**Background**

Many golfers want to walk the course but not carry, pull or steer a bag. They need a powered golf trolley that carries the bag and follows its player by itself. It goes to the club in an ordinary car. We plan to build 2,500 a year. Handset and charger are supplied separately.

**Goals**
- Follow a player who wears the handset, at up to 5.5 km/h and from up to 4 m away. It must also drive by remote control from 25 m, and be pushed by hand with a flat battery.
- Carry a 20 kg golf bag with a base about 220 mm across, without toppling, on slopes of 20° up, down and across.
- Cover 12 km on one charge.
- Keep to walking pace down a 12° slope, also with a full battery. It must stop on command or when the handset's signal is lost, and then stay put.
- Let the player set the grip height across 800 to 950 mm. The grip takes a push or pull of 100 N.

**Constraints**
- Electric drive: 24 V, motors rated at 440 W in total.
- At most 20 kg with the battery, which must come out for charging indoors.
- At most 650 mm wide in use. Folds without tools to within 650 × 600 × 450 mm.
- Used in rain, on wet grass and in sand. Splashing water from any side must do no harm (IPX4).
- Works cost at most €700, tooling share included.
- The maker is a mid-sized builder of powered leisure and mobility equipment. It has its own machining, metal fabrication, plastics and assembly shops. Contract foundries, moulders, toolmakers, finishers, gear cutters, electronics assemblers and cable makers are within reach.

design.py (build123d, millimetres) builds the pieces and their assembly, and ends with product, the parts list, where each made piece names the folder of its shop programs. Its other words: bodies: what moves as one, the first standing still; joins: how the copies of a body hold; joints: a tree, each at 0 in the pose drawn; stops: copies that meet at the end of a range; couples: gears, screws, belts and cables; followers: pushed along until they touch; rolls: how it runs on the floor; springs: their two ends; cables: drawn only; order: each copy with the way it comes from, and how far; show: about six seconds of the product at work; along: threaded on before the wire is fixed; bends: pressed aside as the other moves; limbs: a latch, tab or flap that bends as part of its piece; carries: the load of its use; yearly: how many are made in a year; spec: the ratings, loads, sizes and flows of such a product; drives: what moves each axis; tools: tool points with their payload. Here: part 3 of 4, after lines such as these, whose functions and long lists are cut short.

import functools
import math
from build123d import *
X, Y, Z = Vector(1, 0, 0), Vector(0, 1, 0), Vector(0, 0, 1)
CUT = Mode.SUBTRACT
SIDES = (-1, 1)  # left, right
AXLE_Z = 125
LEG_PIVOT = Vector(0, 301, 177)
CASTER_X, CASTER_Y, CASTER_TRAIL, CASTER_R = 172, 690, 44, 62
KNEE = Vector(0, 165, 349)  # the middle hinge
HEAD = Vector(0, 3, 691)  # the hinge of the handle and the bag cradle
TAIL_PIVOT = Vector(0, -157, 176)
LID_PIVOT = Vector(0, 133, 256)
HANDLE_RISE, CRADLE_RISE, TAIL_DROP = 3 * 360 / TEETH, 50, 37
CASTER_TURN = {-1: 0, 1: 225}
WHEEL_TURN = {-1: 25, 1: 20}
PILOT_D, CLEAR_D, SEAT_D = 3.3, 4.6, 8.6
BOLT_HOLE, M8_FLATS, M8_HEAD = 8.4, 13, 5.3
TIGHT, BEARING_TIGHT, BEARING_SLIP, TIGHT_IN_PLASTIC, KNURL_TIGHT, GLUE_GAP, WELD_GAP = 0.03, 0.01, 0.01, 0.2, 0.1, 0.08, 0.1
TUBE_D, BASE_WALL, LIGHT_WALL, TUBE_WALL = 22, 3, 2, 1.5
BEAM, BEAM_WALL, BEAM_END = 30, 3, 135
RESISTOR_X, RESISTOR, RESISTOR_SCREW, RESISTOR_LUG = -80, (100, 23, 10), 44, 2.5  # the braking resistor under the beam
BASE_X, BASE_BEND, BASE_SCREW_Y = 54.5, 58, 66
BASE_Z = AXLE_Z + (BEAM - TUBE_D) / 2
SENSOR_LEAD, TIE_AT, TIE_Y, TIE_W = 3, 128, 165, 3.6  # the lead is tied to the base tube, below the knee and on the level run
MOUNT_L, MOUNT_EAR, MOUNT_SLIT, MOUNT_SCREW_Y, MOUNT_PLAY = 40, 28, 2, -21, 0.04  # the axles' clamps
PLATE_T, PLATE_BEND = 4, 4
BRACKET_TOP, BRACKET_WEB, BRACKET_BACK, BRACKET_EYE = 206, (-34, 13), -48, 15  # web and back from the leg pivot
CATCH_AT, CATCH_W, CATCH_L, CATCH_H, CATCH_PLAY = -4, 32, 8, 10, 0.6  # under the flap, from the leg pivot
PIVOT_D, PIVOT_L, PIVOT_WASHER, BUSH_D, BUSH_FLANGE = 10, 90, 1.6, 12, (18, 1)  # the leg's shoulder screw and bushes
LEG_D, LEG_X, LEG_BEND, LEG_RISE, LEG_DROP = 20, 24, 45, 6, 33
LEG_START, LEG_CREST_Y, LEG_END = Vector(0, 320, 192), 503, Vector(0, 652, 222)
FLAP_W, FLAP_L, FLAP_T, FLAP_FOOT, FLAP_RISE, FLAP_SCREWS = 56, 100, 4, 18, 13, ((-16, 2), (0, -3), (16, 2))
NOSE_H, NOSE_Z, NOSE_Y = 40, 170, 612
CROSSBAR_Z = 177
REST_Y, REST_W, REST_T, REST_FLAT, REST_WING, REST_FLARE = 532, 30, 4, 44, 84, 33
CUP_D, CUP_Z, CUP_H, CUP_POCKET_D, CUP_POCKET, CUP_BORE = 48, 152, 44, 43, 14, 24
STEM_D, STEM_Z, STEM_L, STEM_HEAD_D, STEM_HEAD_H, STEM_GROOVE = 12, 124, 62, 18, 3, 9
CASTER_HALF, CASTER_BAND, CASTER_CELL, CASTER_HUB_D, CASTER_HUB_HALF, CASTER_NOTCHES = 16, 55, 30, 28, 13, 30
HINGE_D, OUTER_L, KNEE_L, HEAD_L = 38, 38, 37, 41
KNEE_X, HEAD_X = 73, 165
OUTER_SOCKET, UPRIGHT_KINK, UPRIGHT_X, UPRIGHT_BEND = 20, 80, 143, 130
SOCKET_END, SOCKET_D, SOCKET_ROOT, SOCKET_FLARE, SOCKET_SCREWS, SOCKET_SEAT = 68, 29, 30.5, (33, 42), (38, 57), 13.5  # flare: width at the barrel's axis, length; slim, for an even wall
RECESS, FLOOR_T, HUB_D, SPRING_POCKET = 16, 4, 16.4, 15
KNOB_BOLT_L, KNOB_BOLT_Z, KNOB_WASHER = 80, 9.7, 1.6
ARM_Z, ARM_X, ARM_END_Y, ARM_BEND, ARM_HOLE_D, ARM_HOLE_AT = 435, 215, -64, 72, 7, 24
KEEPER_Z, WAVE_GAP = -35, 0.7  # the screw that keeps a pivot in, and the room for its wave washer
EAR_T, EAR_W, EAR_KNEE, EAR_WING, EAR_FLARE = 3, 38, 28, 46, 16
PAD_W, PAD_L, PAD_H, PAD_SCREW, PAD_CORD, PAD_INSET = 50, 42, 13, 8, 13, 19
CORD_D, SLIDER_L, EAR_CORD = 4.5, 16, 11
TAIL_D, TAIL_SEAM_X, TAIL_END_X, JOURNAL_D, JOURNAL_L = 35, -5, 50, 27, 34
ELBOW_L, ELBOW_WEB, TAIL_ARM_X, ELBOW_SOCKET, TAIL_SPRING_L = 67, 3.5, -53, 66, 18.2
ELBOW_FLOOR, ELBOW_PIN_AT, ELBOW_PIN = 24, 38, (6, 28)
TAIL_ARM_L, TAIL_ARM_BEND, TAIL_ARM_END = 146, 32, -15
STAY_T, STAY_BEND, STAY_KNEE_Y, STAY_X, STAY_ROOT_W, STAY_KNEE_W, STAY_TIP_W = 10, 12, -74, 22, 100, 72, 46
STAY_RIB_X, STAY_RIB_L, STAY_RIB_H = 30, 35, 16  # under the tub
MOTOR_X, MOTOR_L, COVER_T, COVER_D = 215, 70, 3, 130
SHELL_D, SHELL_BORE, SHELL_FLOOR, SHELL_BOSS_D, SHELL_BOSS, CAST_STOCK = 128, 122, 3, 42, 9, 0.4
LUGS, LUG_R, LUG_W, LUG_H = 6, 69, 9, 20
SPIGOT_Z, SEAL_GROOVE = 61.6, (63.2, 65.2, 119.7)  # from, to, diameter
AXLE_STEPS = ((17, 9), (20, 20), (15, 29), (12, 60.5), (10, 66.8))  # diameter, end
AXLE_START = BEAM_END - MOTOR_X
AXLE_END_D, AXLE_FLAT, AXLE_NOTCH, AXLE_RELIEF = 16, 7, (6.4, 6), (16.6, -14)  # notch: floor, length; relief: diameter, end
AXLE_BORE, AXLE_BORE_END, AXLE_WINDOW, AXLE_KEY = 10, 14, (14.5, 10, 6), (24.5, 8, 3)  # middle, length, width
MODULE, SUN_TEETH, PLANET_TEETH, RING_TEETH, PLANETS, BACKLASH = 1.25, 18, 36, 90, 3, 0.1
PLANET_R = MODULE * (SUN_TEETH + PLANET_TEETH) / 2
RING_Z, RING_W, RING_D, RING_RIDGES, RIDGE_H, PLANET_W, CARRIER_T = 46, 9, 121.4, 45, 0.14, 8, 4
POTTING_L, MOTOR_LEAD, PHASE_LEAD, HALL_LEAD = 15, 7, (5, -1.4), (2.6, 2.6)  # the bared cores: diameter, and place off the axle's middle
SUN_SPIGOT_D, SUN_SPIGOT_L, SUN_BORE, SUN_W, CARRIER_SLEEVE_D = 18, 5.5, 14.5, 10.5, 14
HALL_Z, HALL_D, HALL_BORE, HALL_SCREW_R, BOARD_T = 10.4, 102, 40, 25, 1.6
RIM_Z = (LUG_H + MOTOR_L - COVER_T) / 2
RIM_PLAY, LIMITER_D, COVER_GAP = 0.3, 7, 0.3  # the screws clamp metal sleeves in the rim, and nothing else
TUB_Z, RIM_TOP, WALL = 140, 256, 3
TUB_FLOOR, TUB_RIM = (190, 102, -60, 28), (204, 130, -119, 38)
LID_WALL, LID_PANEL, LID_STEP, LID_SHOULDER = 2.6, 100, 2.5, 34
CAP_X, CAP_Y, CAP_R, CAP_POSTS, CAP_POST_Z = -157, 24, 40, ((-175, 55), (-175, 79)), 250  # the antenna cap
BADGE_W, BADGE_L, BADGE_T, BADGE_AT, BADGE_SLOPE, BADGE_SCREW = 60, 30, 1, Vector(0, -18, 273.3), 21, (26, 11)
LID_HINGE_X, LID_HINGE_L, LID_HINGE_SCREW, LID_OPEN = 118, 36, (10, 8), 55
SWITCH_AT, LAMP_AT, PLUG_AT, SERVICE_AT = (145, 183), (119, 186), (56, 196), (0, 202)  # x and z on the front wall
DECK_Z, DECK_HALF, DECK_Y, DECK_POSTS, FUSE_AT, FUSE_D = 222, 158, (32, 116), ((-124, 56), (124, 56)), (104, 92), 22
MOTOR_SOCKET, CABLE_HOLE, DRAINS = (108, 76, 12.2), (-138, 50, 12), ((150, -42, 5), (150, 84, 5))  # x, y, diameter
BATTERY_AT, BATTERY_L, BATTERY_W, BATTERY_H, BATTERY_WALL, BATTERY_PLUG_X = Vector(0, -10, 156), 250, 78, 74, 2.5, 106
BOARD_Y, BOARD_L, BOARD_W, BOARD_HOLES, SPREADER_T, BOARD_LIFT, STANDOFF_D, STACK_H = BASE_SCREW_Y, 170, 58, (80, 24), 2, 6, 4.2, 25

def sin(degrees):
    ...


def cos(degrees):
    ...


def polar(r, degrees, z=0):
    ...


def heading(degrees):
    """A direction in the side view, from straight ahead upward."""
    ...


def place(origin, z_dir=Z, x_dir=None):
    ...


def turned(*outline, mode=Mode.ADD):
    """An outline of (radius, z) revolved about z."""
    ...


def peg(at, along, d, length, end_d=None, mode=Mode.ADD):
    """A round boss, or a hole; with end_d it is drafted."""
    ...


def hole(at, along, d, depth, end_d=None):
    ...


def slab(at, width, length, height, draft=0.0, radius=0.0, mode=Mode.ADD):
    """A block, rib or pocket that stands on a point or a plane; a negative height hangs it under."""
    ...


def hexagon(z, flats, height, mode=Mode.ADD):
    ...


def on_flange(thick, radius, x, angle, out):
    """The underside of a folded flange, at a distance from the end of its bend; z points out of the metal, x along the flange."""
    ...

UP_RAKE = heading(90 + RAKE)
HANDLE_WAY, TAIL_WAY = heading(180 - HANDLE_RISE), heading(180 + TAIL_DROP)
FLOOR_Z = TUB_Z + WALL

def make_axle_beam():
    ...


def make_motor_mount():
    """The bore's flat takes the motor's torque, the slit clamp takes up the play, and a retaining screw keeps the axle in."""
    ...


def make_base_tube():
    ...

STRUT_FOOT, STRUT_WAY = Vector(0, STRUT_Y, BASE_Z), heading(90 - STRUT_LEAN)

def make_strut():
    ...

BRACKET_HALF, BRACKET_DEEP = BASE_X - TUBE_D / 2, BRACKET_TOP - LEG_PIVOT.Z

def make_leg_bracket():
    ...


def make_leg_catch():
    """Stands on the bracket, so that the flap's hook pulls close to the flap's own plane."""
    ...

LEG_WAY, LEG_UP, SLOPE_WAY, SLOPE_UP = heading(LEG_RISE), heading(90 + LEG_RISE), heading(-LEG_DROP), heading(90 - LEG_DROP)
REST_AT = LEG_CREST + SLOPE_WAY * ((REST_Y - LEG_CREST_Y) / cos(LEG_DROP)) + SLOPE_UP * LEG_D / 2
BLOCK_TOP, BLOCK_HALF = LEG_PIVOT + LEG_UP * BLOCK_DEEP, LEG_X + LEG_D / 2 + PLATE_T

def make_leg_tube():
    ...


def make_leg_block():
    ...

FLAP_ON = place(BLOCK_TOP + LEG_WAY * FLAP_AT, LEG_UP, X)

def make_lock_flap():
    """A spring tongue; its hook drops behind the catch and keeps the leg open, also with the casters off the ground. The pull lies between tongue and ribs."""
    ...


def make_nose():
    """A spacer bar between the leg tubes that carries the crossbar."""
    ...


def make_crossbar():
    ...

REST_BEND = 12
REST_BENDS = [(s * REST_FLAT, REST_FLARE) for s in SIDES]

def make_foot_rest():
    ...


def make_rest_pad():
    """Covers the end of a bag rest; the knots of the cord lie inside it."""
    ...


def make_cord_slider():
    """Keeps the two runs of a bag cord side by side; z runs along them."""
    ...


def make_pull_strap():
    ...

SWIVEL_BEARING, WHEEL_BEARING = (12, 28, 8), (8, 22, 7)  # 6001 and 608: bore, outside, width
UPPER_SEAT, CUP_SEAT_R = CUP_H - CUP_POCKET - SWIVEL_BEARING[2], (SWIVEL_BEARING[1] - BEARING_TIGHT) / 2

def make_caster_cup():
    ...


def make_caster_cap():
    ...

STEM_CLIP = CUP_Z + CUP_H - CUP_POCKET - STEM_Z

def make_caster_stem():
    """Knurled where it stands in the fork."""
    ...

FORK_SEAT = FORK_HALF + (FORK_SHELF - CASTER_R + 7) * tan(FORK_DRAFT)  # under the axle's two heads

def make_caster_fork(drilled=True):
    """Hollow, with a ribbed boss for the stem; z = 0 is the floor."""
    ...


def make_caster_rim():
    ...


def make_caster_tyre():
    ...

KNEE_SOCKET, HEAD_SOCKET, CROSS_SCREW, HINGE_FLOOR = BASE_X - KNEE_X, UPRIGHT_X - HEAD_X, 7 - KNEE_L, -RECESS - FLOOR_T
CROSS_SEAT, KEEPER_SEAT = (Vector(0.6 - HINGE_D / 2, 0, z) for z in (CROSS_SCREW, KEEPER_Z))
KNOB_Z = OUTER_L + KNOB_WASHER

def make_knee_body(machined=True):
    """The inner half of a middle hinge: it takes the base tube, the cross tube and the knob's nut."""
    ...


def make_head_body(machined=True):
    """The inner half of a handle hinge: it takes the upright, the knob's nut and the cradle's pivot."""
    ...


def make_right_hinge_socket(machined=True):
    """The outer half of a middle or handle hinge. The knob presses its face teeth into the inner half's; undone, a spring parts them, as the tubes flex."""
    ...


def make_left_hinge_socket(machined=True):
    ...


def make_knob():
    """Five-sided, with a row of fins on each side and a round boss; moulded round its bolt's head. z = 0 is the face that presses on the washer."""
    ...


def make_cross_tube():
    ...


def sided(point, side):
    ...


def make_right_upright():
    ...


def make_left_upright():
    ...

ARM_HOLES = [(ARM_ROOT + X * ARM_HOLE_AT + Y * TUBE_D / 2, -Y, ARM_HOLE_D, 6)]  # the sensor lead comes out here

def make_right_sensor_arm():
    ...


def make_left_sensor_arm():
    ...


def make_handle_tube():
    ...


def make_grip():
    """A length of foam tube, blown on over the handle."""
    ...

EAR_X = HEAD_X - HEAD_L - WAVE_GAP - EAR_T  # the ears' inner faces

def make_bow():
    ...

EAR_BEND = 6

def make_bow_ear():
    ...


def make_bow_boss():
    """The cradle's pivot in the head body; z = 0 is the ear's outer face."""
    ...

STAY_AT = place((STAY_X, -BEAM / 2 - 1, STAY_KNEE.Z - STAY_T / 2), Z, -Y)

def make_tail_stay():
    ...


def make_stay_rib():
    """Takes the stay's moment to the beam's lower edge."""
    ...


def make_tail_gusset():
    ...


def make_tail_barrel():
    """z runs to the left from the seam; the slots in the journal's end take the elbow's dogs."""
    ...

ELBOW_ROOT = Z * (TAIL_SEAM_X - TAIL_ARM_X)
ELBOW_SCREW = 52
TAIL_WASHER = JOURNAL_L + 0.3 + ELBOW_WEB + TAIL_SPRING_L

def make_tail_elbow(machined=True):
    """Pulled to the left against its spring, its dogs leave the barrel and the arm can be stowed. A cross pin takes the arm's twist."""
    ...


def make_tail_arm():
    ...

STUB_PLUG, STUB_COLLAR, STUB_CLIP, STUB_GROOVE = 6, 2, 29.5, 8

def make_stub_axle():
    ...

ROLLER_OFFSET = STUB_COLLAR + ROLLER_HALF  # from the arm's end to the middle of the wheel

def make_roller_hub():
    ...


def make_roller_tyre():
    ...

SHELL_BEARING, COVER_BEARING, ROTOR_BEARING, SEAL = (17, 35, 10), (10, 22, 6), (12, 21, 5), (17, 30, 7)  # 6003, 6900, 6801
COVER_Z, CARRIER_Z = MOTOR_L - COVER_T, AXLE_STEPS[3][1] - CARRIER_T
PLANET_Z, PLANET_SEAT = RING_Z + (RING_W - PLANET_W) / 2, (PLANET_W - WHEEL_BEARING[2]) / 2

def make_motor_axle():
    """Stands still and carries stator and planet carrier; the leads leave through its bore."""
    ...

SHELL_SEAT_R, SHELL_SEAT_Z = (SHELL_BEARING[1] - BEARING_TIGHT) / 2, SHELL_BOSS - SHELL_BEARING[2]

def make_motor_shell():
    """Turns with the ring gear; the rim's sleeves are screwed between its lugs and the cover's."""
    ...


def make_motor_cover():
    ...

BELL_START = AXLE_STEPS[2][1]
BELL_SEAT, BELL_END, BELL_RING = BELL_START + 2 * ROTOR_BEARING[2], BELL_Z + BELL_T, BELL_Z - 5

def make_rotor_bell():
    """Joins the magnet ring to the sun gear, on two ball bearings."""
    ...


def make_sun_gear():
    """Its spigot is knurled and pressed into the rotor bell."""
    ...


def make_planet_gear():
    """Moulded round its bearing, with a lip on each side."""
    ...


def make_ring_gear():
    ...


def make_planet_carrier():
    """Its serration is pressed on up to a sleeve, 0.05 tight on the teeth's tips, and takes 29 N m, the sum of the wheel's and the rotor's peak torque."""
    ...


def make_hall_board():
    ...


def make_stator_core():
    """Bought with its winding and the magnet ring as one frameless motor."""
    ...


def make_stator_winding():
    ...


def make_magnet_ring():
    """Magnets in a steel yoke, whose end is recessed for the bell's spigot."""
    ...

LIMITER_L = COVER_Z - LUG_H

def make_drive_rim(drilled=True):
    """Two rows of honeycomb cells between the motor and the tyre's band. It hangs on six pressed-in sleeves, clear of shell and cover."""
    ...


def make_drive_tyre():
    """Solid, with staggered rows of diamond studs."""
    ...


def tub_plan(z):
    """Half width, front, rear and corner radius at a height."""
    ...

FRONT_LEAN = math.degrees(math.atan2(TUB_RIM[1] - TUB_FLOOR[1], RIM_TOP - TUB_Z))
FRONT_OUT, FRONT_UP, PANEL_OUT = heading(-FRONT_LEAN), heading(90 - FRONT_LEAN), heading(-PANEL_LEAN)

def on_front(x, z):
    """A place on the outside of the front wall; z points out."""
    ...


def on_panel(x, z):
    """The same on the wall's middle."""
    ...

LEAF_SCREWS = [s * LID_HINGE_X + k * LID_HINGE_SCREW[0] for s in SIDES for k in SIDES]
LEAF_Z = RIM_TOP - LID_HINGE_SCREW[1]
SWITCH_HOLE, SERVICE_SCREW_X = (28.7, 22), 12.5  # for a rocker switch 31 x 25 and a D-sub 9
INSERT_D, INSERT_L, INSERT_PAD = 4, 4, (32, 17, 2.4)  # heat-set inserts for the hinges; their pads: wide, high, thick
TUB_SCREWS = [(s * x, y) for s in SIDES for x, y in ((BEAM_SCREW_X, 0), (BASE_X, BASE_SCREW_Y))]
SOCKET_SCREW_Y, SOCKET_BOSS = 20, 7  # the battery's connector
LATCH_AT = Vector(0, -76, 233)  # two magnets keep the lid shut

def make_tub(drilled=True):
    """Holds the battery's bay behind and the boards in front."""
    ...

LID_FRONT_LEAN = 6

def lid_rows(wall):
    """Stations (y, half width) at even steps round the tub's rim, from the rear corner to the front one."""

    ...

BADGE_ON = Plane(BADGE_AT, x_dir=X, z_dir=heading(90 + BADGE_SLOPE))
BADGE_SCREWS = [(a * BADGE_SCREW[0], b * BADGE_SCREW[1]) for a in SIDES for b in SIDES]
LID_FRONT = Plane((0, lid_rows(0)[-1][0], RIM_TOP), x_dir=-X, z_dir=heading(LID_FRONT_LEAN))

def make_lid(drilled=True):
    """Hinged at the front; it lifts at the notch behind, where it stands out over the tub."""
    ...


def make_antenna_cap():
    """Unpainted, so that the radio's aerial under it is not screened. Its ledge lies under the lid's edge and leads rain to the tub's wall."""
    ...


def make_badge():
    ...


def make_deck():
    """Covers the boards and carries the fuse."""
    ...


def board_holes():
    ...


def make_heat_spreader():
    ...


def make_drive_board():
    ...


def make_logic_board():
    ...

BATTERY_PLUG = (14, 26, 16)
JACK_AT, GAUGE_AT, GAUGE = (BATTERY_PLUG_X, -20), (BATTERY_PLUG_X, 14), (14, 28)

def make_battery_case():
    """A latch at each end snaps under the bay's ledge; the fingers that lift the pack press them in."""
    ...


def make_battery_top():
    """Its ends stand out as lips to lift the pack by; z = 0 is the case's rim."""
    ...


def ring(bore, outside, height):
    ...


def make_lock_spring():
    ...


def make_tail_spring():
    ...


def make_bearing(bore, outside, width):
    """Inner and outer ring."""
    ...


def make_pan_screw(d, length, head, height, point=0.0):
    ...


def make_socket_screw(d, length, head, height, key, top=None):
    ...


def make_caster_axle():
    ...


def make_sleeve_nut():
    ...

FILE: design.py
def make_cable_tie():
    """Round a base tube and the lead, which lies on it toward x."""
    lead = (TUBE_D + SENSOR_LEAD) / 2
    with BuildPart() as tie:
        for band, mode in ((1, Mode.ADD), (0, CUT)):
            big, small = TUBE_D / 2 + band, SENSOR_LEAD / 2 + band
            leaves = math.degrees(math.acos((big - small) / lead))
            with BuildSketch():
                with BuildLine():
                    ThreePointArc(polar(big, leaves), (-big, 0), polar(big, -leaves))
                    ThreePointArc(X * lead + polar(small, -leaves), (lead + small, 0), X * lead + polar(small, leaves))
                    for s in SIDES:
                        Line(polar(big, s * leaves), X * lead + polar(small, s * leaves))
                make_face()
            extrude(amount=TIE_W / 2, both=True, mode=mode)
        slab(Vector(0, TUBE_D / 2 + 2.2, -TIE_W / 2), 4.5, 3.6, TIE_W)
    return tie.part


def make_hexagon_bolt(length):
    with BuildPart() as bolt:
        hexagon(0, M8_FLATS, M8_HEAD)
        turned((0, -length), (3.4, -length), (4, 0.6 - length), (4, 0), (0, 0))
    return bolt.part


def make_shoulder_screw(length):
    with BuildPart() as screw:
        turned((0, -length - 13), (3.4, -length - 13), (4, -length - 12.4), (4, -length), (4.99, -length), (4.99, 0), (8, 0), (8, 7), (0, 7))
        hexagon(3, 5, 4, CUT)
    return screw.part


def make_leg_bush():
    """z = 0 is the underside of the flange."""
    bore, r, (flange, thick) = PIVOT_D / 2 + 0.03, (BUSH_D + TIGHT) / 2, BUSH_FLANGE
    with BuildPart() as bush:
        turned((bore, -PLATE_T), (r - 0.3, -PLATE_T), (r, 0.6 - PLATE_T), (r, 0), (flange / 2, 0), (flange / 2, thick), (bore + 0.4, thick), (bore, thick - 0.4))
    return bush.part


def make_nut(d, flats, height, collar=0.0):
    with BuildPart() as nut:
        hexagon(0, flats, height)
        if collar:
            peg(Z * height, Z, 0.94 * flats, collar, 0.8 * flats)
        hole(Vector(), Z, d, height + collar)
    return nut.part


def make_leaf_insert():
    with BuildPart() as insert:
        turned((1.5, -INSERT_L), (INSERT_D / 2, -INSERT_L), (INSERT_D / 2, 0), (1.5, 0))
    return insert.part


def make_e_clip(groove, outside, thick):
    with BuildPart() as clip:
        with BuildSketch():
            Circle(outside / 2)
            Circle(groove / 2, mode=CUT)
            Rectangle(outside, 0.85 * groove, align=(Align.MIN, Align.CENTER), mode=CUT)
        extrude(amount=thick)
    return clip.part


def make_dowel(d, length):
    with BuildPart() as dowel:
        turned((0, 0), (d / 2 - 0.8, 0), (d / 2, 0.8), (d / 2, length - 0.8), (d / 2 - 0.8, length), (0, length))
    return dowel.part


def make_key():
    with BuildPart() as key:
        with BuildSketch():
            SlotOverall(*AXLE_KEY[1:])
        extrude(amount=AXLE_KEY[2])
    return key.part


def make_shaft_seal():
    r, outside, wide = SEAL[0] / 2, SEAL[1] / 2, SEAL[2]
    with BuildPart() as seal:
        turned((r + 1.5, 0), (outside - 0.4, 0), (outside, 0.7), (outside, wide - 0.7), (outside - 0.4, wide), (outside - 1.8, wide), (outside - 1.8, 2), (r + 2.2, 2), (r + 2.4, wide - 0.4),
               (r + 1.6, wide - 0.4), (r, 5), (r + 1.4, 2))
    return seal.part


def make_o_ring():
    with BuildPart() as o_ring:
        Torus(SEAL_GROOVE[2] / 2 + 0.65, 0.75)
    return o_ring.part


def make_axle_potting():
    """Seals the axle's bore round the lead, and takes its pull."""
    with BuildPart() as potting:
        peg(Vector(), Z, AXLE_BORE - 0.04, POTTING_L)
        hole(Vector(), Z, MOTOR_LEAD, POTTING_L)
    return potting.part


MOTOR_PLUG_L, MOTOR_SOCKET_DROP, MOTOR_SOCKET_REACH, MOTOR_SOCKET_STEM = 30, 11, 16, 9


def make_motor_socket():
    """An elbow that hangs under the tub's floor, z = 0, with its mouth toward the beam."""
    mouth = Vector(0, -MOTOR_SOCKET_REACH, -MOTOR_SOCKET_DROP)
    with BuildPart() as socket:
        peg(Vector(), Z, 12, MOTOR_SOCKET_STEM)
        peg(Vector(), -Z, 19, MOTOR_SOCKET_DROP + 9)
        fillet(socket.edges().group_by(Axis.Z)[0], 4)
        peg(mouth, Y, 15, MOTOR_SOCKET_REACH)
        hole(mouth, Y, 11, 11)
        slab(mouth + Vector(0, 5.5, 4.8), 2, 11, 1)  # key
    return socket.part


def make_motor_plug():
    """Moulded on the motor's lead, and slim enough to pass the mount; z = 0 is its shoulder."""
    with BuildPart() as plug:
        turned((0, -10), (5, -10), (5.52, -9), (5.52, 0), (7, 0), (7, 16), (4.5, MOTOR_PLUG_L), (0, MOTOR_PLUG_L))
        slab(Vector(5.7, 0, -10), 2, 2.2, 10, mode=CUT)
    return plug.part

def make_braking_resistor():
    """z = 0 is the face that lies on the beam."""
    with BuildPart() as resistor:
        slab(Vector(), *RESISTOR[:2], RESISTOR_LUG, radius=2)
        slab(Vector(), 2 * RESISTOR_SCREW - 12, *RESISTOR[1:])
        for s in SIDES:
            hole(X * s * RESISTOR_SCREW, Z, CLEAR_D, RESISTOR_LUG)
    return resistor.part


def make_pilot_lamp():
    with BuildPart() as lamp:
        turned((0, -18), (3, -18), (3, -11), (4, -11), (4, 0), (5.5, 0), (5.5, 1), (4.5, 2.2), (2.8, 2.2), (2, 3.8), (0, 4.4))
    return lamp.part


def make_tube_cap():
    r = LEG_D / 2
    with BuildPart() as cap:
        turned((r - 0.1, -13), (r + 0.3, -14), (r + 1.3, -14), (r + 1.5, 0.5), (r - 1, 3), (0, 3.5), (0, 0), (r - 0.1, 0))
    return cap.part


def make_tube_plug():
    """Keeps water out of a leg tube's hinge end."""
    r = LEG_D / 2 - BASE_WALL + 0.1
    with BuildPart() as plug:
        turned((0, 0), (r - 1.5, 0), (r - 1.5, -10), (r - 0.5, -10), (r, -7), (r, 0), (LEG_D / 2 - 0.5, 0), (LEG_D / 2 - 1, 1.5), (0, 1.5))
    return plug.part


def make_hole_plug():
    r = JOURNAL_D / 2 + 0.46
    with BuildPart() as plug:
        turned((r - 1.5, 0), (r - 1.5, -3.5), (r - 0.4, -3.5), (r, -1), (r, 0), (r + 1, 0), (r, 1), (0, 1.6), (0, 0))
    return plug.part


BUCKLE_HALF = 23


def buckle_half(side):
    """Its cord turns back in it, round a half ring."""
    with BuildPart() as half:
        slab(Vector(side * BUCKLE_HALF / 2, 0, -5), BUCKLE_HALF, 2 * PAD_CORD + 10, 10, 4, 4)
        with Locations(X * side * BUCKLE_HALF):
            Torus(PAD_CORD, CORD_D / 2 + 0.15, mode=CUT)
    return half.part


def make_buckle():
    with BuildPart() as buckle:
        add(buckle_half(-1))
        slab(Vector(-3, 0, -2.6), 6, 22.2, 5.2, mode=CUT)
        slab(Vector(-3.5, 0, -5), 3, 10.2, 10, mode=CUT)
    return buckle.part


def make_buckle_tongue():
    with BuildPart() as buckle:
        add(buckle_half(1))
        slab(Vector(-2, 0, -2.5), 7.6, 22, 5)
        slab(Vector(-3.4, 0, 2.5), 2.7, 10, 0.7)  # barb
    return buckle.part


SENSOR_L = 26


def make_sensor_head():
    shank = TUBE_D / 2 - TUBE_WALL - 0.1
    with BuildPart() as head:
        turned((0, -SENSOR_L), (8.5, -SENSOR_L), (shank, 2 - SENSOR_L), (shank, 0), (TUBE_D / 2, 0), (TUBE_D / 2, 2.2), (10, 3), (7.5, 3), (7.5, 2), (0, 2))
    return head.part


def snap_wings(half, wall, depth):
    """Two sprung wings on the ends of a panel part; they open behind the wall."""
    for s in SIDES:
        slab(Vector(s * (half - 1.3), 0, -0.5), 1, 9, 2 - depth, mode=CUT)
        for y in SIDES:
            slab(Vector(s * (half - 0.9), y * 4, -0.5), 1.8, 1, 2 - depth, mode=CUT)
        slab(Vector(s * (half - 0.9), 0, -0.5), 1.8, 9, -1, mode=CUT)
        with BuildSketch(Plane.XZ) as barb:
            Polygon((s * (half - 0.4), -wall - 0.05), (s * (half + 0.6), -wall - 0.05), (s * (half - 0.4), 1.5 - depth), align=None)
        extrude(barb.sketch, 3.5, both=True)


def make_switch_housing():
    with BuildPart() as housing:
        slab(Vector(), 31, 25, 2.2, radius=1)
        slab(Vector(), 28.5, 21.9, -17)
        snap_wings(28.5 / 2, WALL, 17)
        slab(Z * 2.2, 23, 18, -6, mode=CUT)
        for x in (-10, 0):
            for s in SIDES:
                slab(Vector(x, s * 5.5, -17), 0.8, 6.3, -9)
    return housing.part


def make_switch_rocker():
    with BuildPart() as rocker:
        with BuildSketch(Plane.XZ):
            Polygon((-11.3, -3.8), (11.3, -3.8), (11.3, 2.8), (0, 3.6), (-11.3, 6), align=None)
        extrude(amount=8.9, both=True)
    return rocker.part


def make_sensor_socket():
    """z = 0 is the inside of the wall."""
    with BuildPart() as socket:
        turned((0, -9), (4.5, -9), (4.5, -6.5), (6, -6.5), (6, -2), (7.5, -2), (7.5, 0), (6, 0), (6, 9.5), (4.7, 9.5), (4.7, 1), (0, 1))
    return socket.part


def make_sensor_plug():
    with BuildPart() as plug:
        turned((0, 1), (4.65, 1), (4.65, 9.5), (6, 9.5), (6, 5.4), (7.5, 5.4), (7.5, 13), (6.5, 13), (6.5, 27), (4.5, 35), (0, 35))
    return plug.part


def make_service_socket():
    """Its flange lies inside the wall and carries two rivet nuts; z = 0 is the outside of the wall."""
    with BuildPart() as socket:
        slab(Z * -WALL, 31, 12.5, -1, radius=1)
        slab(Z * -WALL, 16.5, 8, 6, radius=2.5)
        slab(Z * -WALL, 19, 10.6, -8, radius=2)
        for s in SIDES:
            peg((s * SERVICE_SCREW_X, 0, -WALL), -Z, 5, 5)
            hole((s * SERVICE_SCREW_X, 0, -WALL), -Z, 3, 5)
    return socket.part


def make_fuse_holder():
    with BuildPart() as holder:
        r = FUSE_D / 2
        turned((0, -44), (3, -44), (3, -38), (8, -38), (8, -12), (r, -12), (r, 0), (r + 2, 0), (r + 2, 3), (r - 1, 3), (r - 1, 16), (0, 16))
        slab(Vector(8.5, 0, -30), 2, 6.3, 8)
    return holder.part


def make_grommet(hole_d, bore, wall, lip):
    """The push-in kind: a cone leads to the lip that springs out behind the wall."""
    r = hole_d / 2
    with BuildPart() as grommet:
        turned((bore / 2, -2), (r + 2, -2), (r + 2, 0), (r, 0), (r, wall), (r + lip, wall), (r + lip, wall + 1.5), (r - 1, wall + 3), (bore / 2, wall + 3))
        fillet(grommet.edges().filter_by(GeomType.CIRCLE).group_by(SortBy.RADIUS)[-1], 0.8)
    return grommet.part


def make_pillar():
    with BuildPart() as pillar:
        hexagon(0, 5.5, STACK_H)
        peg(Vector(), -Z, 3, 6)
        hole(Z * STACK_H, -Z, 3, 7)
    return pillar.part


def make_thermal_pad():
    with BuildPart() as pad:
        slab(Vector(), 96, 16, BOARD_LIFT + 0.5)  # the drive board squeezes it
    return pad.part


def make_aerial():
    with BuildPart() as aerial:
        slab(Vector(), 42, 12, 0.5)
    return aerial.part


def make_bay_socket():
    """z = 0 is the tub's floor."""
    with BuildPart() as socket:
        slab(Vector(), 10, 22, 24, radius=2)
        slab(Z * SOCKET_BOSS, 10, 2 * SOCKET_SCREW_Y + 8, 2.5, radius=2)
        for s in SIDES:
            hole((0, s * SOCKET_SCREW_Y, SOCKET_BOSS), Z, 3.2, 2.5)
    return socket.part


def make_battery_plug():
    with BuildPart() as plug:
        slab(Vector(), *BATTERY_PLUG)
        slab(Z * BATTERY_WALL, BATTERY_PLUG[0] + 6, BATTERY_PLUG[1] + 6, 2)
        slab(Vector(), 11, 23, 11.5, radius=2, mode=CUT)  # more play than the bay has: only the sprung contacts touch
        slab(Vector(), 12.6, 24.6, 1.4, 30, 2.8, CUT)
    return plug.part


PACK = (208, 70, 66)


def make_cell_pack():
    with BuildPart() as pack:
        slab(Vector(), *PACK, radius=4)
    return pack.part


def make_charge_jack():
    with BuildPart() as jack:
        turned((0, -14), (4, -14), (4, 0), (5.5, 0), (5.5, 2), (2.85, 2), (2.85, -8), (0, -8))
    return jack.part


def make_gauge():
    with BuildPart() as gauge:
        slab(Vector(), 17, 31, 1, radius=2)
        slab(Vector(), GAUGE[0] - 0.4, GAUGE[1] - 0.4, -11)
        snap_wings(GAUGE[0] / 2 - 0.2, 3, 11)
        peg((0, -9, 1), Z, 7, 1)
        for y in (0, 5, 10):
            peg((0, y, 1), Z, 2.5, 0.5)
    return gauge.part


LEAF_T, KNUCKLE_D = 1.2, 5


def hinge_leaf(wall, way, knuckles, screws):
    """A leaf of the lid's friction hinge, about its pin; wall is the face that it lies on."""
    with BuildPart() as leaf:
        slab(wall.shift_origin(wall.from_local_coords((0, way * 8.5, 0))), LID_HINGE_L, 10, LEAF_T)
        for start, end in knuckles:
            peg(X * start, X, KNUCKLE_D, end - start)
            slab(wall.shift_origin(wall.from_local_coords((-(start + end) / 2, way * 2, 0))), end - start, 4, LEAF_T + 0.3)
        for s in SIDES:
            hole(wall.from_local_coords((s * LID_HINGE_SCREW[0], way * screws, 0)), wall.z_dir, 3.3, LEAF_T)
        if way < 0:
            peg(X * -LID_HINGE_L / 2, X, 2, LID_HINGE_L)
        else:
            hole(X * -LID_HINGE_L / 2, X, 2.1, LID_HINGE_L)
    return leaf.part


def make_fixed_leaf():
    wall = Plane(on_front(0, RIM_TOP).origin - LID_PIVOT, x_dir=-X, z_dir=FRONT_OUT)
    return hinge_leaf(wall, -1, ((-LID_HINGE_L / 2, -7.1), (7.1, LID_HINGE_L / 2)), LID_HINGE_SCREW[1] / cos(FRONT_LEAN))


def make_lid_leaf():
    wall = Plane(LID_FRONT.origin - LID_PIVOT, x_dir=-X, z_dir=LID_FRONT.z_dir)
    return hinge_leaf(wall, 1, ((-7, 7),), LID_HINGE_SCREW[1] - 1)


# ---------------------------------------------------------------- Where the pieces stand

OVER = Rot(180, 0, 0)
MOTOR = [place((s * MOTOR_X, 0, AXLE_Z), X * s, Z) for s in SIDES]
WHEEL = [motor * Rot(0, 0, WHEEL_TURN[s]) for motor, s in zip(MOTOR, SIDES)]
PLANET = [motor * Pos(polar(PLANET_R, k * 360 / PLANETS)) * Rot(0, 0, 180 / PLANET_TEETH) for motor in MOTOR for k in range(PLANETS)]
MOUNT = [Pos(s * (BEAM_END + MOUNT_L / 2), 0, AXLE_Z) for s in SIDES]
CASTER = [Pos(s * CASTER_X, CASTER_Y, 0) * Rot(0, 0, CASTER_TURN[s]) for s in SIDES]
CASTER_HUB = [caster * place((CASTER_TRAIL, 0, CASTER_R), Y, X) for caster in CASTER]
CUP = [Pos(s * CASTER_X, CASTER_Y, CUP_Z) for s in SIDES]
KNEE_BODY = [place(KNEE + X * s * KNEE_X, X * s, -UP_RAKE) for s in SIDES]
FOOT = [place(KNEE + X * s * KNEE_X, X * s, UP_RAKE) for s in SIDES]
HEAD_BODY = [place(HEAD + X * s * HEAD_X, X * s, -Z) for s in SIDES]
HANDLE_END = [place(HEAD + X * s * HEAD_X, X * s, HANDLE_WAY) for s in SIDES]
LOCK = FOOT + HANDLE_END
SOCKET_SCREW = [half * Pos(r, 0, z + SOCKET_SEAT) for halves, z in ((KNEE_BODY, KNEE_SOCKET), (FOOT, OUTER_SOCKET), (HEAD_BODY, HEAD_SOCKET), (HANDLE_END, OUTER_SOCKET))
                for half in halves for r in SOCKET_SCREWS]
TIE = [place(spot + X * s * BASE_X, along * s, X * s) for s in SIDES for spot, along in ((KNEE - UP_RAKE * TIE_AT, -UP_RAKE), (Vector(0, TIE_Y, BASE_Z), -Y))]
HANDLE = place(HEAD, X.cross(HANDLE_WAY), X)
CRADLE = place(HEAD, heading(90 + CRADLE_RISE), X)
EAR = [place(HEAD + X * s * EAR_X, X * s, heading(CRADLE_RISE)) for s in SIDES]
REST = place(REST_AT, SLOPE_UP, X)
PAD = [*(REST * on_flange(REST_T, REST_BEND, x, angle, REST_WING - PAD_INSET) for x, angle in REST_BENDS),
       *(ear * on_flange(EAR_T, EAR_BEND, EAR_KNEE, EAR_FLARE, EAR_WING - PAD_INSET) * Pos(0, 0, -EAR_T) * OVER for ear in EAR)]
FOOT_CORD, TOP_CORD = place((0, 600, 250), heading(30), X), place((0, 68, 722), heading(50), X)
FOOT_BEADS, TOP_BEADS = (-55, -5, 55), (-45, 0, 46)  # two sliders and the buckle on each cord
SLIDER = [cord * place(X * (x - SLIDER_L / 2), X, -Z) for cord, beads in ((FOOT_CORD, FOOT_BEADS), (TOP_CORD, TOP_BEADS)) for x in beads[:2]]
BUCKLE = [FOOT_CORD * Pos(X * FOOT_BEADS[2]), TOP_CORD * Pos(X * TOP_BEADS[2])]
STRAP = place((-52, 572, 152), Y * -1, X) * Rot(0, 0, 3)
TAIL = place(TAIL_PIVOT + X * TAIL_SEAM_X, -X, TAIL_WAY)
ROLLER = place(TAIL_PIVOT + TAIL_WAY * TAIL_ARM_L + X * (TAIL_ARM_END + ROLLER_OFFSET), X, TAIL_WAY)
SENSOR = [place((s * ARM_X, ARM_END_Y, ARM_Z), -Y, X) for s in SIDES]
SWITCH, LAMP, SERVICE = on_front(*SWITCH_AT).location, on_front(*LAMP_AT).location, on_panel(*SERVICE_AT).location
SENSOR_SOCKET = [on_panel(s * PLUG_AT[0], PLUG_AT[1]).offset(-WALL).location for s in SIDES]
TUB_LEAF_SCREW = [on_front(x, LEAF_Z).location for x in LEAF_SCREWS]
LID_LEAF_SCREW = [LID_FRONT.location * Pos(-x, LID_HINGE_SCREW[1] - 1, 0) for x in LEAF_SCREWS]
LID_FRONT_T = (lid_rows(0)[-1][0] - lid_rows(LID_WALL)[-1][0]) * cos(LID_FRONT_LEAN)
WHEEL_SOCKET = [Pos(s * MOTOR_SOCKET[0], MOTOR_SOCKET[1], TUB_Z) for s in SIDES]
WHEEL_PLUG = [socket * place((0, -MOTOR_SOCKET_REACH, -MOTOR_SOCKET_DROP), -Y, Z) for socket in WHEEL_SOCKET]
BRAKING = Pos(RESISTOR_X, 0, AXLE_Z - BEAM / 2) * OVER
SPREADER = Pos(0, BOARD_Y, FLOOR_Z)
DRIVE_BOARD = SPREADER * Pos(0, 0, SPREADER_T + BOARD_LIFT)
LOGIC_BOARD = DRIVE_BOARD * Pos(0, 0, BOARD_T + STACK_H)
BATTERY, BATTERY_TOP = Pos(BATTERY_AT), Pos(BATTERY_AT + Z * BATTERY_H)
BAY_SOCKET = Pos(BATTERY_PLUG_X, BATTERY_AT.Y, FLOOR_Z)
FUSE = Pos(*FUSE_AT, DECK_Z + 2.5)
SIDE_LEAN = math.degrees(math.atan2(TUB_RIM[0] - TUB_FLOOR[0], RIM_TOP - TUB_Z))
AERIAL = place((WALL - tub_plan(246)[0], 62, 246), (cos(SIDE_LEAN), 0, sin(SIDE_LEAN)), Y)

if __name__ == "__main__":
    mount, base_tube, strut, leg_tube, stay_rib = make_motor_mount(), make_base_tube(), make_strut(), make_leg_tube(), make_stay_rib()
    cup, cap, stem, fork, caster_rim, caster_tyre = make_caster_cup(), make_caster_cap(), make_caster_stem(), make_caster_fork(), make_caster_rim(), make_caster_tyre()
    knee_body, head_body, left_socket, right_socket = make_knee_body(), make_head_body(), make_left_hinge_socket(), make_right_hinge_socket()
    knob, lock_spring, ear, pad, slider = make_knob(), make_lock_spring(), make_bow_ear(), make_rest_pad(), make_cord_slider()
    axle, shell, cover, bell, sun, planet = make_motor_axle(), make_motor_shell(), make_motor_cover(), make_rotor_bell(), make_sun_gear(), make_planet_gear()
    ring_gear, carrier, hall_board, rim, tyre = make_ring_gear(), make_planet_carrier(), make_hall_board(), make_drive_rim(), make_drive_tyre()
    core, winding, magnets, seal, o_ring, key = make_stator_core(), make_stator_winding(), make_magnet_ring(), make_shaft_seal(), make_o_ring(), make_key()
    b6001, b608, b6003, b6900, b6801 = (make_bearing(*size) for size in (SWIVEL_BEARING, WHEEL_BEARING, SHELL_BEARING, COVER_BEARING, ROTOR_BEARING))
    short_tapper, long_tapper, small_tapper = make_pan_screw(4.2, 9.5, 8, 3.1, 3.3), make_pan_screw(4.2, 13, 8, 3.1, 3.3), make_pan_screw(2.9, 9.5, 5.5, 2.4, 2.3)
    m3_screw, leaf_screw = make_pan_screw(3, 8, 5.6, 2.4), make_pan_screw(3, 10, 5.6, 2.4)
    m3_nut, m8_nut, magnet = make_nut(3, 5.5, 2.4, 1.6), make_nut(8, M8_FLATS, 6.8), make_dowel(10, 3)
    rim_screw, hall_screw, board_screw = make_pan_screw(4, 60, 8, 3.1), make_pan_screw(2.5, 6, 5, 2.1), make_pan_screw(3, 6, 5.6, 2.4)
    flap_screw, retaining_screw, clamp_screw = make_pan_screw(4, 8, 8, 3.1), make_pan_screw(5, 10, 9.5, 3.7), make_socket_screw(5, 25, 8.5, 5, 4)
    caster_axle, caster_screw, knob_bolt, boss = make_caster_axle(), make_socket_screw(6, 12, 13.6, 3.3, 4, 5.7), make_hexagon_bolt(KNOB_BOLT_L), make_bow_boss()
    side_spacer, hub_spacer = ring(8.2, 12, 10), ring(8.2, 12, 2 * (CASTER_HUB_HALF - WHEEL_BEARING[2]))
    leg_bush, leg_washer, knob_washer, wave_washer = make_leg_bush(), ring(10.5, 18, PIVOT_WASHER), ring(8.4, 16, KNOB_WASHER), ring(17, 30, WAVE_GAP)
    sleeve_nut, cable_tie = make_sleeve_nut(), make_cable_tie()
    m4_screw, badge_screw, insert = make_pan_screw(4, 12, 8, 3.1), make_pan_screw(2.2, 6.5, 4.2, 1.8, 1.8), make_leaf_insert()
    planet_seat = PLANET_Z + PLANET_SEAT
    carrier_sleeve, planet_spacer = ring(12.1, CARRIER_SLEEVE_D, CARRIER_Z - BELL_SEAT), ring(8.1, 11, CARRIER_Z - planet_seat - WHEEL_BEARING[2])
    limiter, motor_socket, motor_plug, buckle_tongue = ring(4.3, LIMITER_D, LIMITER_L), make_motor_socket(), make_motor_plug(), make_buckle_tongue()
    stem_spacer, carrier_shim = ring(12.2, 16, UPPER_SEAT - SWIVEL_BEARING[2]), ring(10.1, 13, 0.5)
    stem_clip, planet_pin, tube_cap, tube_plug, buckle, sensor = make_e_clip(STEM_GROOVE, 18.5, 1.1), make_dowel(8, 14), make_tube_cap(), make_tube_plug(), make_buckle(), make_sensor_head()
    socket, plug, socket_nut = make_sensor_socket(), make_sensor_plug(), make_nut(12, 14, 2)
    arm_grommet, potting = make_grommet(ARM_HOLE_D, 4, 2.5, 0.5), make_axle_potting()
    standoff, pillar, fixed_leaf, lid_leaf = ring(3, STANDOFF_D, SPREADER_T + BOARD_LIFT), make_pillar(), make_fixed_leaf(), make_lid_leaf()
    hub_seats, rotor_seats = (-CASTER_HUB_HALF, CASTER_HUB_HALF - WHEEL_BEARING[2]), (BELL_START, BELL_START + ROTOR_BEARING[2])
    assembly = Compound(children=[
        Pos(0, 0, AXLE_Z) * make_axle_beam(),  # Axle beam-1
        *[at * mount for at in MOUNT],  # Motor mount
        *[at * Pos(0, MOUNT_SCREW_Y, -BEAM / 2) * OVER * clamp_screw for at in MOUNT],  # Clamp screw
        *[at * Pos(0, 0, -AXLE_NOTCH[0] - 10) * OVER * retaining_screw for at in MOUNT],  # Retaining screw
        BRAKING * make_braking_resistor(),  # Braking resistor-1
        *[BRAKING * Pos(s * RESISTOR_SCREW, 0, RESISTOR_LUG) * short_tapper for s in SIDES],  # Resistor screw
        *[Pos(s * BASE_X, 0, 0) * base_tube for s in SIDES],  # Base tube
        *[place(STRUT_FOOT + X * s * BASE_X, STRUT_WAY, X) * strut for s in SIDES],  # Strut
        place((0, LEG_PIVOT.Y, BRACKET_TOP), -Z, -X) * make_leg_bracket(),  # Leg bracket-1
        Pos(0, LEG_PIVOT.Y + CATCH_AT + CATCH_L / 2, BRACKET_TOP) * make_leg_catch(),  # Leg catch-1
        STAY_AT * make_tail_stay(),  # Tail stay-1
        *[place((STAY_X + s * STAY_RIB_X - PLATE_T / 2, -BEAM / 2, STAY_AT.position.Z), X, -Y) * stay_rib for s in SIDES],  # Stay rib
        TAIL * make_tail_barrel(),  # Tail barrel-1
        place(TAIL_PIVOT + Vector(TAIL_SEAM_X + 3, -STAY_T / 2, -TAIL_D / 2), Y, X) * make_tail_gusset(),  # Tail gusset-1
        *[Pos(s * LEG_X, 0, 0) * leg_tube for s in SIDES],  # Leg tube
        place(BLOCK_TOP, -LEG_UP, -X) * make_leg_block(),  # Leg block-1
        Pos(0, NOSE_Y, NOSE_Z) * make_nose(),  # Nose-1
        Pos(0, CASTER_Y, CROSSBAR_Z) * make_crossbar(),  # Crossbar-1
        *[Pos(LEG_END + X * s * LEG_X) * tube_cap for s in SIDES],  # Tube cap
        *[place(LEG_START + X * s * LEG_X, -LEG_WAY) * tube_plug for s in SIDES],  # Tube plug
        place(LEG_PIVOT - X * (BRACKET_HALF + PIVOT_WASHER), -X) * make_shoulder_screw(PIVOT_L),  # Leg bolt-1
        place(LEG_PIVOT + X * (BRACKET_HALF + PIVOT_WASHER), X) * make_nut(8, M8_FLATS, 6.8, 2.4),  # Leg nut-1
        *[place(LEG_PIVOT + X * s * BRACKET_HALF, X * s) * leg_washer for s in SIDES],  # Leg washer
        *[place(LEG_PIVOT + X * s * BLOCK_HALF, X * s) * leg_bush for s in SIDES],  # Leg bush
        FLAP_ON * make_lock_flap(),  # Lock flap-1
        *[FLAP_ON * Pos(x, y, FLAP_T) * flap_screw for x, y in FLAP_SCREWS],  # Flap screw
        REST * make_foot_rest(),  # Foot rest-1
        *[REST * Pos(s * LEG_X, 0, REST_T) * long_tapper for s in SIDES],  # Rest screw
        *[at * pad for at in PAD],  # Rest pad
        *[at * Pos(0, s * PAD_SCREW, -thick) * OVER * long_tapper for at, thick in zip(PAD, (REST_T, REST_T, EAR_T, EAR_T)) for s in SIDES],  # Pad screw
        *[at * slider for at in SLIDER],  # Cord slider
        *[at * buckle for at in BUCKLE],  # Buckle
        *[at * buckle_tongue for at in BUCKLE],  # Buckle tongue
        STRAP * make_pull_strap(),  # Pull strap-1
        *[at * cup for at in CUP],  # Caster cup
        *[at * Pos(0, 0, CUP_H) * cap for at in CUP],  # Caster cap
        *[at * Pos(0, 0, z) * b6001[0] for at in CUP for z in (0, UPPER_SEAT)],  # Swivel bearing inner
        *[at * Pos(0, 0, z) * b6001[1] for at in CUP for z in (0, UPPER_SEAT)],  # Swivel bearing outer
        *[at * Pos(0, 0, SWIVEL_BEARING[2]) * stem_spacer for at in CUP],  # Stem spacer
        *[at * Pos(0, 0, STEM_Z) * stem for at in CASTER],  # Caster stem
        *[at * Pos(0, 0, STEM_Z + STEM_CLIP) * stem_clip for at in CASTER],  # Stem clip
        *[at * fork for at in CASTER],  # Caster fork
        *[at * caster_rim for at in CASTER_HUB],  # Caster rim
        *[at * caster_tyre for at in CASTER_HUB],  # Caster tyre
        *[at * Pos(0, 0, z) * b608[0] for at in CASTER_HUB for z in hub_seats],  # Caster bearing inner
        *[at * Pos(0, 0, z) * b608[1] for at in CASTER_HUB for z in hub_seats],  # Caster bearing outer
        *[at * Pos(0, 0, -hub_seats[1]) * hub_spacer for at in CASTER_HUB],  # Hub spacer
        *[at * Pos(0, 0, z) * side_spacer for at in CASTER_HUB for z in (-CASTER_HUB_HALF - 10, CASTER_HUB_HALF)],  # Side spacer
        *[at * Pos(0, 0, -FORK_SEAT) * OVER * caster_axle for at in CASTER_HUB],  # Caster axle
        *[at * Pos(0, 0, FORK_SEAT) * caster_screw for at in CASTER_HUB],  # Caster screw
        *[at * knee_body for at in KNEE_BODY],  # Knee body
        place(KNEE, UP_RAKE, X) * make_cross_tube(),  # Cross tube-1
        *[at * place(CROSS_SEAT, -X) * long_tapper for at in KNEE_BODY],  # Cross tube screw
        *[at * Pos(0, 0, HINGE_FLOOR) * OVER * m8_nut for at in KNEE_BODY],  # Knee nut
        *[at * left_socket for at in LOCK[::2]],  # Left hinge socket
        *[at * right_socket for at in LOCK[1::2]],  # Right hinge socket
        make_left_upright(),  # Left upright-1
        make_right_upright(),  # Right upright-1
        make_left_sensor_arm(),  # Left sensor arm-1
        make_right_sensor_arm(),  # Right sensor arm-1
        *[at * sensor for at in SENSOR],  # Sensor head
        *[place(sided(ARM_HOLES[0][0], s), -Y) * arm_grommet for s in SIDES],  # Arm grommet
        *[at * head_body for at in HEAD_BODY],  # Head body
        *[at * Pos(0, 0, HINGE_FLOOR) * OVER * m8_nut for at in HEAD_BODY],  # Head nut
        *[at * place(KEEPER_SEAT, -X) * m4_screw for at in HEAD_BODY],  # Keeper screw
        *[at * m4_screw for at in SOCKET_SCREW],  # Socket screw
        *[at * Pos(0, 0, -2 * SOCKET_SEAT) * OVER * sleeve_nut for at in SOCKET_SCREW],  # Sleeve nut
        *[at * cable_tie for at in TIE],  # Cable tie
        *[at * Pos(0, 0, OUTER_L) * knob_washer for at in LOCK],  # Knob washer

        *[at * Pos(0, 0, -RECESS) * lock_spring for at in LOCK],  # Lock spring
        *[at * Pos(0, 0, KNOB_Z) * knob for at in LOCK],  # Knob
        *[at * Pos(0, 0, KNOB_Z + KNOB_BOLT_Z) * knob_bolt for at in LOCK],  # Knob bolt
        HANDLE * make_handle_tube(),  # Handle tube-1
        HANDLE * make_grip(),  # Grip-1
        CRADLE * make_bow(),  # Bow-1
        *[at * ear for at in EAR],  # Bow ear
        *[at * Pos(0, 0, EAR_T) * boss for at in EAR],  # Bow boss
        *[at * Pos(0, 0, EAR_T) * wave_washer for at in EAR],  # Cradle washer
        TAIL * make_tail_elbow(),  # Tail elbow-1
        TAIL * Pos(0, 0, TAIL_WASHER - TAIL_SPRING_L) * make_tail_spring(),  # Tail spring-1
        TAIL * Pos(0, 0, TAIL_WASHER) * ring(10.5, 20, 2),  # Tail washer-1
        TAIL * Pos(0, 0, TAIL_WASHER + 2) * make_shoulder_screw(30),  # Tail screw-1
        TAIL * Pos(0, 0, ELBOW_L) * make_hole_plug(),  # Tail plug-1
        TAIL * place(ELBOW_ROOT + X * ELBOW_SCREW - Z * (LEG_D / 2 + 2.5), -Z) * short_tapper,  # Elbow screw-1
        TAIL * place(ELBOW_ROOT + Vector(ELBOW_PIN_AT, -ELBOW_PIN[1] / 2), Y) * make_dowel(*ELBOW_PIN),  # Elbow pin-1
        place(TAIL_PIVOT, X.cross(TAIL_WAY), X) * make_tail_arm(),  # Tail arm-1
        ROLLER * Pos(0, 0, -ROLLER_OFFSET) * make_stub_axle(),  # Stub axle-1
        ROLLER * make_roller_hub(),  # Roller hub-1
        ROLLER * make_roller_tyre(),  # Roller tyre-1
        ROLLER * Pos(0, 0, STUB_CLIP - ROLLER_OFFSET) * make_e_clip(STUB_GROOVE, 16, 1),  # Roller clip-1
        *[at * axle for at in MOTOR],  # Motor axle
        *[at * Pos(0, 0, AXLE_START) * potting for at in MOTOR],  # Axle potting
        *[at * place((AXLE_STEPS[2][0] / 2 - 1.8, 0, AXLE_KEY[0]), X, Z) * key for at in MOTOR],  # Stator key
        *[at * core for at in MOTOR],  # Stator core
        *[at * winding for at in MOTOR],  # Stator winding
        *[at * Pos(0, 0, HALL_Z) * hall_board for at in MOTOR],  # Hall board
        *[at * Pos(polar(HALL_SCREW_R, 60 + k * 120, HALL_Z)) * OVER * hall_screw for at in MOTOR for k in range(3)],  # Hall screw
        *[at * bell for at in MOTOR],  # Rotor bell
        *[at * magnets for at in MOTOR],  # Magnet ring
        *[at * Pos(0, 0, BELL_END) * sun for at in MOTOR],  # Sun gear
        *[at * Pos(0, 0, z) * b6801[0] for at in MOTOR for z in rotor_seats],  # Rotor bearing inner
        *[at * Pos(0, 0, z) * b6801[1] for at in MOTOR for z in rotor_seats],  # Rotor bearing outer
        *[at * Pos(0, 0, BELL_SEAT) * carrier_sleeve for at in MOTOR],  # Carrier sleeve
        *[at * Pos(0, 0, CARRIER_Z) * carrier for at in MOTOR],  # Planet carrier
        *[at * Pos(0, 0, CARRIER_Z + CARRIER_T) * carrier_shim for at in MOTOR],  # Carrier shim
        *[at * Pos(0, 0, CARRIER_Z + CARRIER_T - 14) * planet_pin for at in PLANET],  # Planet pin
        *[at * Pos(0, 0, planet_seat + WHEEL_BEARING[2]) * planet_spacer for at in PLANET],  # Planet spacer
        *[at * Pos(0, 0, PLANET_Z) * planet for at in PLANET],  # Planet gear
        *[at * Pos(0, 0, planet_seat) * b608[0] for at in PLANET],  # Planet bearing inner
        *[at * Pos(0, 0, planet_seat) * b608[1] for at in PLANET],  # Planet bearing outer
        *[at * Pos(0, 0, RING_Z) * ring_gear for at in MOTOR],  # Ring gear
        *[at * shell for at in WHEEL],  # Motor shell
        *[at * Pos(0, 0, SHELL_SEAT_Z) * b6003[0] for at in MOTOR],  # Shell bearing inner
        *[at * Pos(0, 0, SHELL_SEAT_Z) * b6003[1] for at in MOTOR],  # Shell bearing outer
        *[at * Pos(0, 0, -SHELL_BOSS) * seal for at in MOTOR],  # Shaft seal
        *[at * cover for at in WHEEL],  # Motor cover
        *[at * Pos(0, 0, (SEAL_GROOVE[0] + SEAL_GROOVE[1]) / 2) * o_ring for at in MOTOR],  # Cover seal
        *[at * Pos(0, 0, COVER_Z - COVER_BEARING[2]) * b6900[0] for at in MOTOR],  # Cover bearing inner
        *[at * Pos(0, 0, COVER_Z - COVER_BEARING[2]) * b6900[1] for at in MOTOR],  # Cover bearing outer
        *[at * Pos(0, 0, RIM_Z) * rim for at in WHEEL],  # Drive rim
        *[at * Pos(0, 0, RIM_Z) * tyre for at in MOTOR],  # Drive tyre
        *[at * Pos(polar(LUG_R, k * 360 / LUGS, LUG_H)) * limiter for at in WHEEL for k in range(LUGS)],  # Rim sleeve
        *[at * Pos(polar(LUG_R, k * 360 / LUGS, MOTOR_L)) * rim_screw for at in WHEEL for k in range(LUGS)],  # Rim screw
        make_tub(),  # Tub-1
        *[Pos(x, y, FLOOR_Z + (SPREADER_T if y else 0)) * long_tapper for x, y in TUB_SCREWS],  # Tub screw
        Pos(*CABLE_HOLE[:2], TUB_Z) * make_grommet(CABLE_HOLE[2], 5, WALL, 0.8),  # Grommet-1
        *[at * motor_socket for at in WHEEL_SOCKET],  # Motor socket
        *[at * Pos(0, 0, WALL) * socket_nut for at in WHEEL_SOCKET],  # Motor socket nut
        *[at * motor_plug for at in WHEEL_PLUG],  # Motor plug
        SPREADER * make_heat_spreader(),  # Heat spreader-1
        *[SPREADER * Pos(x, y) * standoff for x, y in board_holes()],  # Standoff
        SPREADER * Pos(0, 0, SPREADER_T) * make_thermal_pad(),  # Thermal pad-1
        DRIVE_BOARD * make_drive_board(),  # Drive board-1
        *[DRIVE_BOARD * Pos(x, y, BOARD_T) * pillar for x, y in board_holes()],  # Board pillar
        LOGIC_BOARD * make_logic_board(),  # Logic board-1
        *[LOGIC_BOARD * Pos(x, y, BOARD_T) * board_screw for x, y in board_holes()],  # Board screw
        SWITCH * make_switch_housing(),  # Power switch-1
        SWITCH * make_switch_rocker(),  # Power rocker-1
        LAMP * make_pilot_lamp(),  # Pilot lamp-1
        LAMP * Pos(0, 0, -WALL - 2) * make_nut(8, 10, 2),  # Lamp nut-1
        *[at * socket for at in SENSOR_SOCKET],  # Sensor socket
        *[at * Pos(0, 0, WALL) * socket_nut for at in SENSOR_SOCKET],  # Socket nut
        *[at * plug for at in SENSOR_SOCKET],  # Sensor plug
        SERVICE * make_service_socket(),  # Service socket-1
        *[SERVICE * Pos(s * SERVICE_SCREW_X, 0, 0) * m3_screw for s in SIDES],  # Service screw
        AERIAL * make_aerial(),  # Aerial-1
        BAY_SOCKET * make_bay_socket(),  # Bay socket-1
        *[BAY_SOCKET * Pos(0, s * SOCKET_SCREW_Y, SOCKET_BOSS + 2.5) * small_tapper for s in SIDES],  # Bay screw
        Pos(0, 0, DECK_Z) * make_deck(),  # Deck-1
        *[Pos(x, y, DECK_Z + 2.5) * long_tapper for x, y in DECK_POSTS],  # Deck screw
        FUSE * make_fuse_holder(),  # Fuse holder-1
        FUSE * Pos(0, 0, -5.5) * make_nut(FUSE_D, 26, 3),  # Fuse nut-1
        make_antenna_cap(),  # Antenna cap-1
        *[Pos(x, y, CAP_POST_Z - WALL) * OVER * long_tapper for x, y in CAP_POSTS],  # Cap screw
        make_lid(),  # Lid-1
        BADGE_ON.location * make_badge(),  # Badge-1
        *[BADGE_ON.location * Pos(x, y, BADGE_T) * badge_screw for x, y in BADGE_SCREWS],  # Badge screw
        *[Pos(LATCH_AT + Z * z) * magnet for z in (-3, 0.3)],  # Lid magnet
        *[Pos(LID_PIVOT + X * s * LID_HINGE_X) * fixed_leaf for s in SIDES],  # Fixed leaf
        *[Pos(LID_PIVOT + X * s * LID_HINGE_X) * lid_leaf for s in SIDES],  # Lid leaf
        *[at * Pos(0, 0, LEAF_T) * leaf_screw for at in TUB_LEAF_SCREW + LID_LEAF_SCREW],  # Leaf screw
        *[at * insert for at in TUB_LEAF_SCREW],  # Leaf insert
        *[at * Pos(0, 0, -LID_FRONT_T) * OVER * m3_nut for at in LID_LEAF_SCREW],  # Leaf nut
        BATTERY * make_battery_case(),  # Battery case-1
        BATTERY * Pos(PACK[0] / 2 - BATTERY_L / 2 + 5, 0, BATTERY_WALL) * make_cell_pack(),  # Cell pack-1
        BATTERY * Pos(BATTERY_PLUG_X, 0, 0) * make_battery_plug(),  # Battery plug-1
        BATTERY_TOP * make_battery_top(),  # Battery top-1
        BATTERY_TOP * Pos(*JACK_AT, 3) * make_charge_jack(),  # Charge jack-1
        BATTERY_TOP * Pos(*JACK_AT, -2) * make_nut(8, 10, 2),  # Jack nut-1
        BATTERY_TOP * Pos(*GAUGE_AT, 3) * make_gauge(),  # Charge gauge-1
    ])


# ---------------------------------------------------------------- The product

ALLOY, STRONG_ALLOY, SHEET, MILD_STEEL, NYLON, DIE_CAST = "aluminium 6063-T6", "aluminium 6061-T6", "aluminium 5052-H32", "mild steel S235", "PA6-GF30", "aluminium A380"
COAT, PLASTIC, RUBBER = "black paint", "#1c1c1e plastic", "black rubber"


def made(material, finish, *names, **more):
    return {name: {"folder": name.lower().replace(" ", "_"), "material": material, "finish": finish, **more} for name in names}


def bought(what, *names, **more):
    return {name: {"bought": what, **more} for name in names}


def unit(what, name, material, finish, grams, *threads):
    return bought(what, name, material=material, finish=finish, grams=grams, **({"threads": list(threads)} if threads else {}))


def thread(male, d, pitch, start, end):
    return {"male": male, "d": d, "pitch": pitch, "from": list(start), "to": list(end)}


MOTOR_SET = "frameless outer-rotor brushless motor 92 x 16, 18 slots, 20 poles of N35SH, 0.28 N m/A, 24 V 220 W"
HINGE_UNIT, SWITCH_UNIT = "stainless torque hinge 36 x 27, 0.25 N m", "rocker switch 31 x 25, 2-pole, 24 V DC, 25 A a pole"
BUCKLE_UNIT = "two-part buckle for loops of 4.5 cord"
PIECES = {
    **made(ALLOY, COAT, "Strut", "Leg tube", "Nose", "Crossbar", "Cross tube", "Left sensor arm", "Right sensor arm", "Handle tube", "Bow", "Motor mount"),
    **made(MILD_STEEL, COAT, "Tail arm", "Stub axle"),  # steel for the tight bend
    **made(STRONG_ALLOY, COAT, "Axle beam", "Base tube", "Left upright", "Right upright", "Caster cup", "Tail barrel", "Bow boss"),
    **made(SHEET, COAT, "Leg bracket", "Leg block", "Foot rest", "Bow ear", "Tail stay", "Tail gusset", "Leg catch", "Stay rib"),
    **made(SHEET, "aluminium", "Heat spreader"),
    **made(NYLON, PLASTIC, "Caster fork", "Caster rim", "Knee body", "Head body", "Left hinge socket", "Right hinge socket", "Knob", "Tail elbow", "Drive rim", "Lock flap"),
    **made("PA6", PLASTIC, "Rest pad", "Cord slider", "Roller hub"),
    **made(NYLON, "#e8e4d8 plastic", "Planet gear"),
    **made("PP", PLASTIC, "Caster cap"),
    **made("ASA", PLASTIC, "Tub", "Antenna cap", "Deck"),
    **made("PC-ABS V0", PLASTIC, "Battery case", "Battery top"),
    **made("ASA", "#e9e9ec paint", "Lid"),
    **made("acrylic", "black plastic", "Badge"),
    **made("TPU", RUBBER, "Drive tyre", "Caster tyre", "Roller tyre"),
    **made("fabric", "black fabric", "Pull strap"),
    **made(DIE_CAST, "aluminium", "Motor shell", "Motor cover", "Rotor bell"),
    **made("free-cutting steel 11SMnPb30", "zinc steel", "Caster stem"),
    **made("alloy steel 42CrMo4", "blackened steel", "Motor axle"),
    **made("steel C45", "blackened steel", "Sun gear"),
    **made("sintered steel", "steel", "Ring gear"),
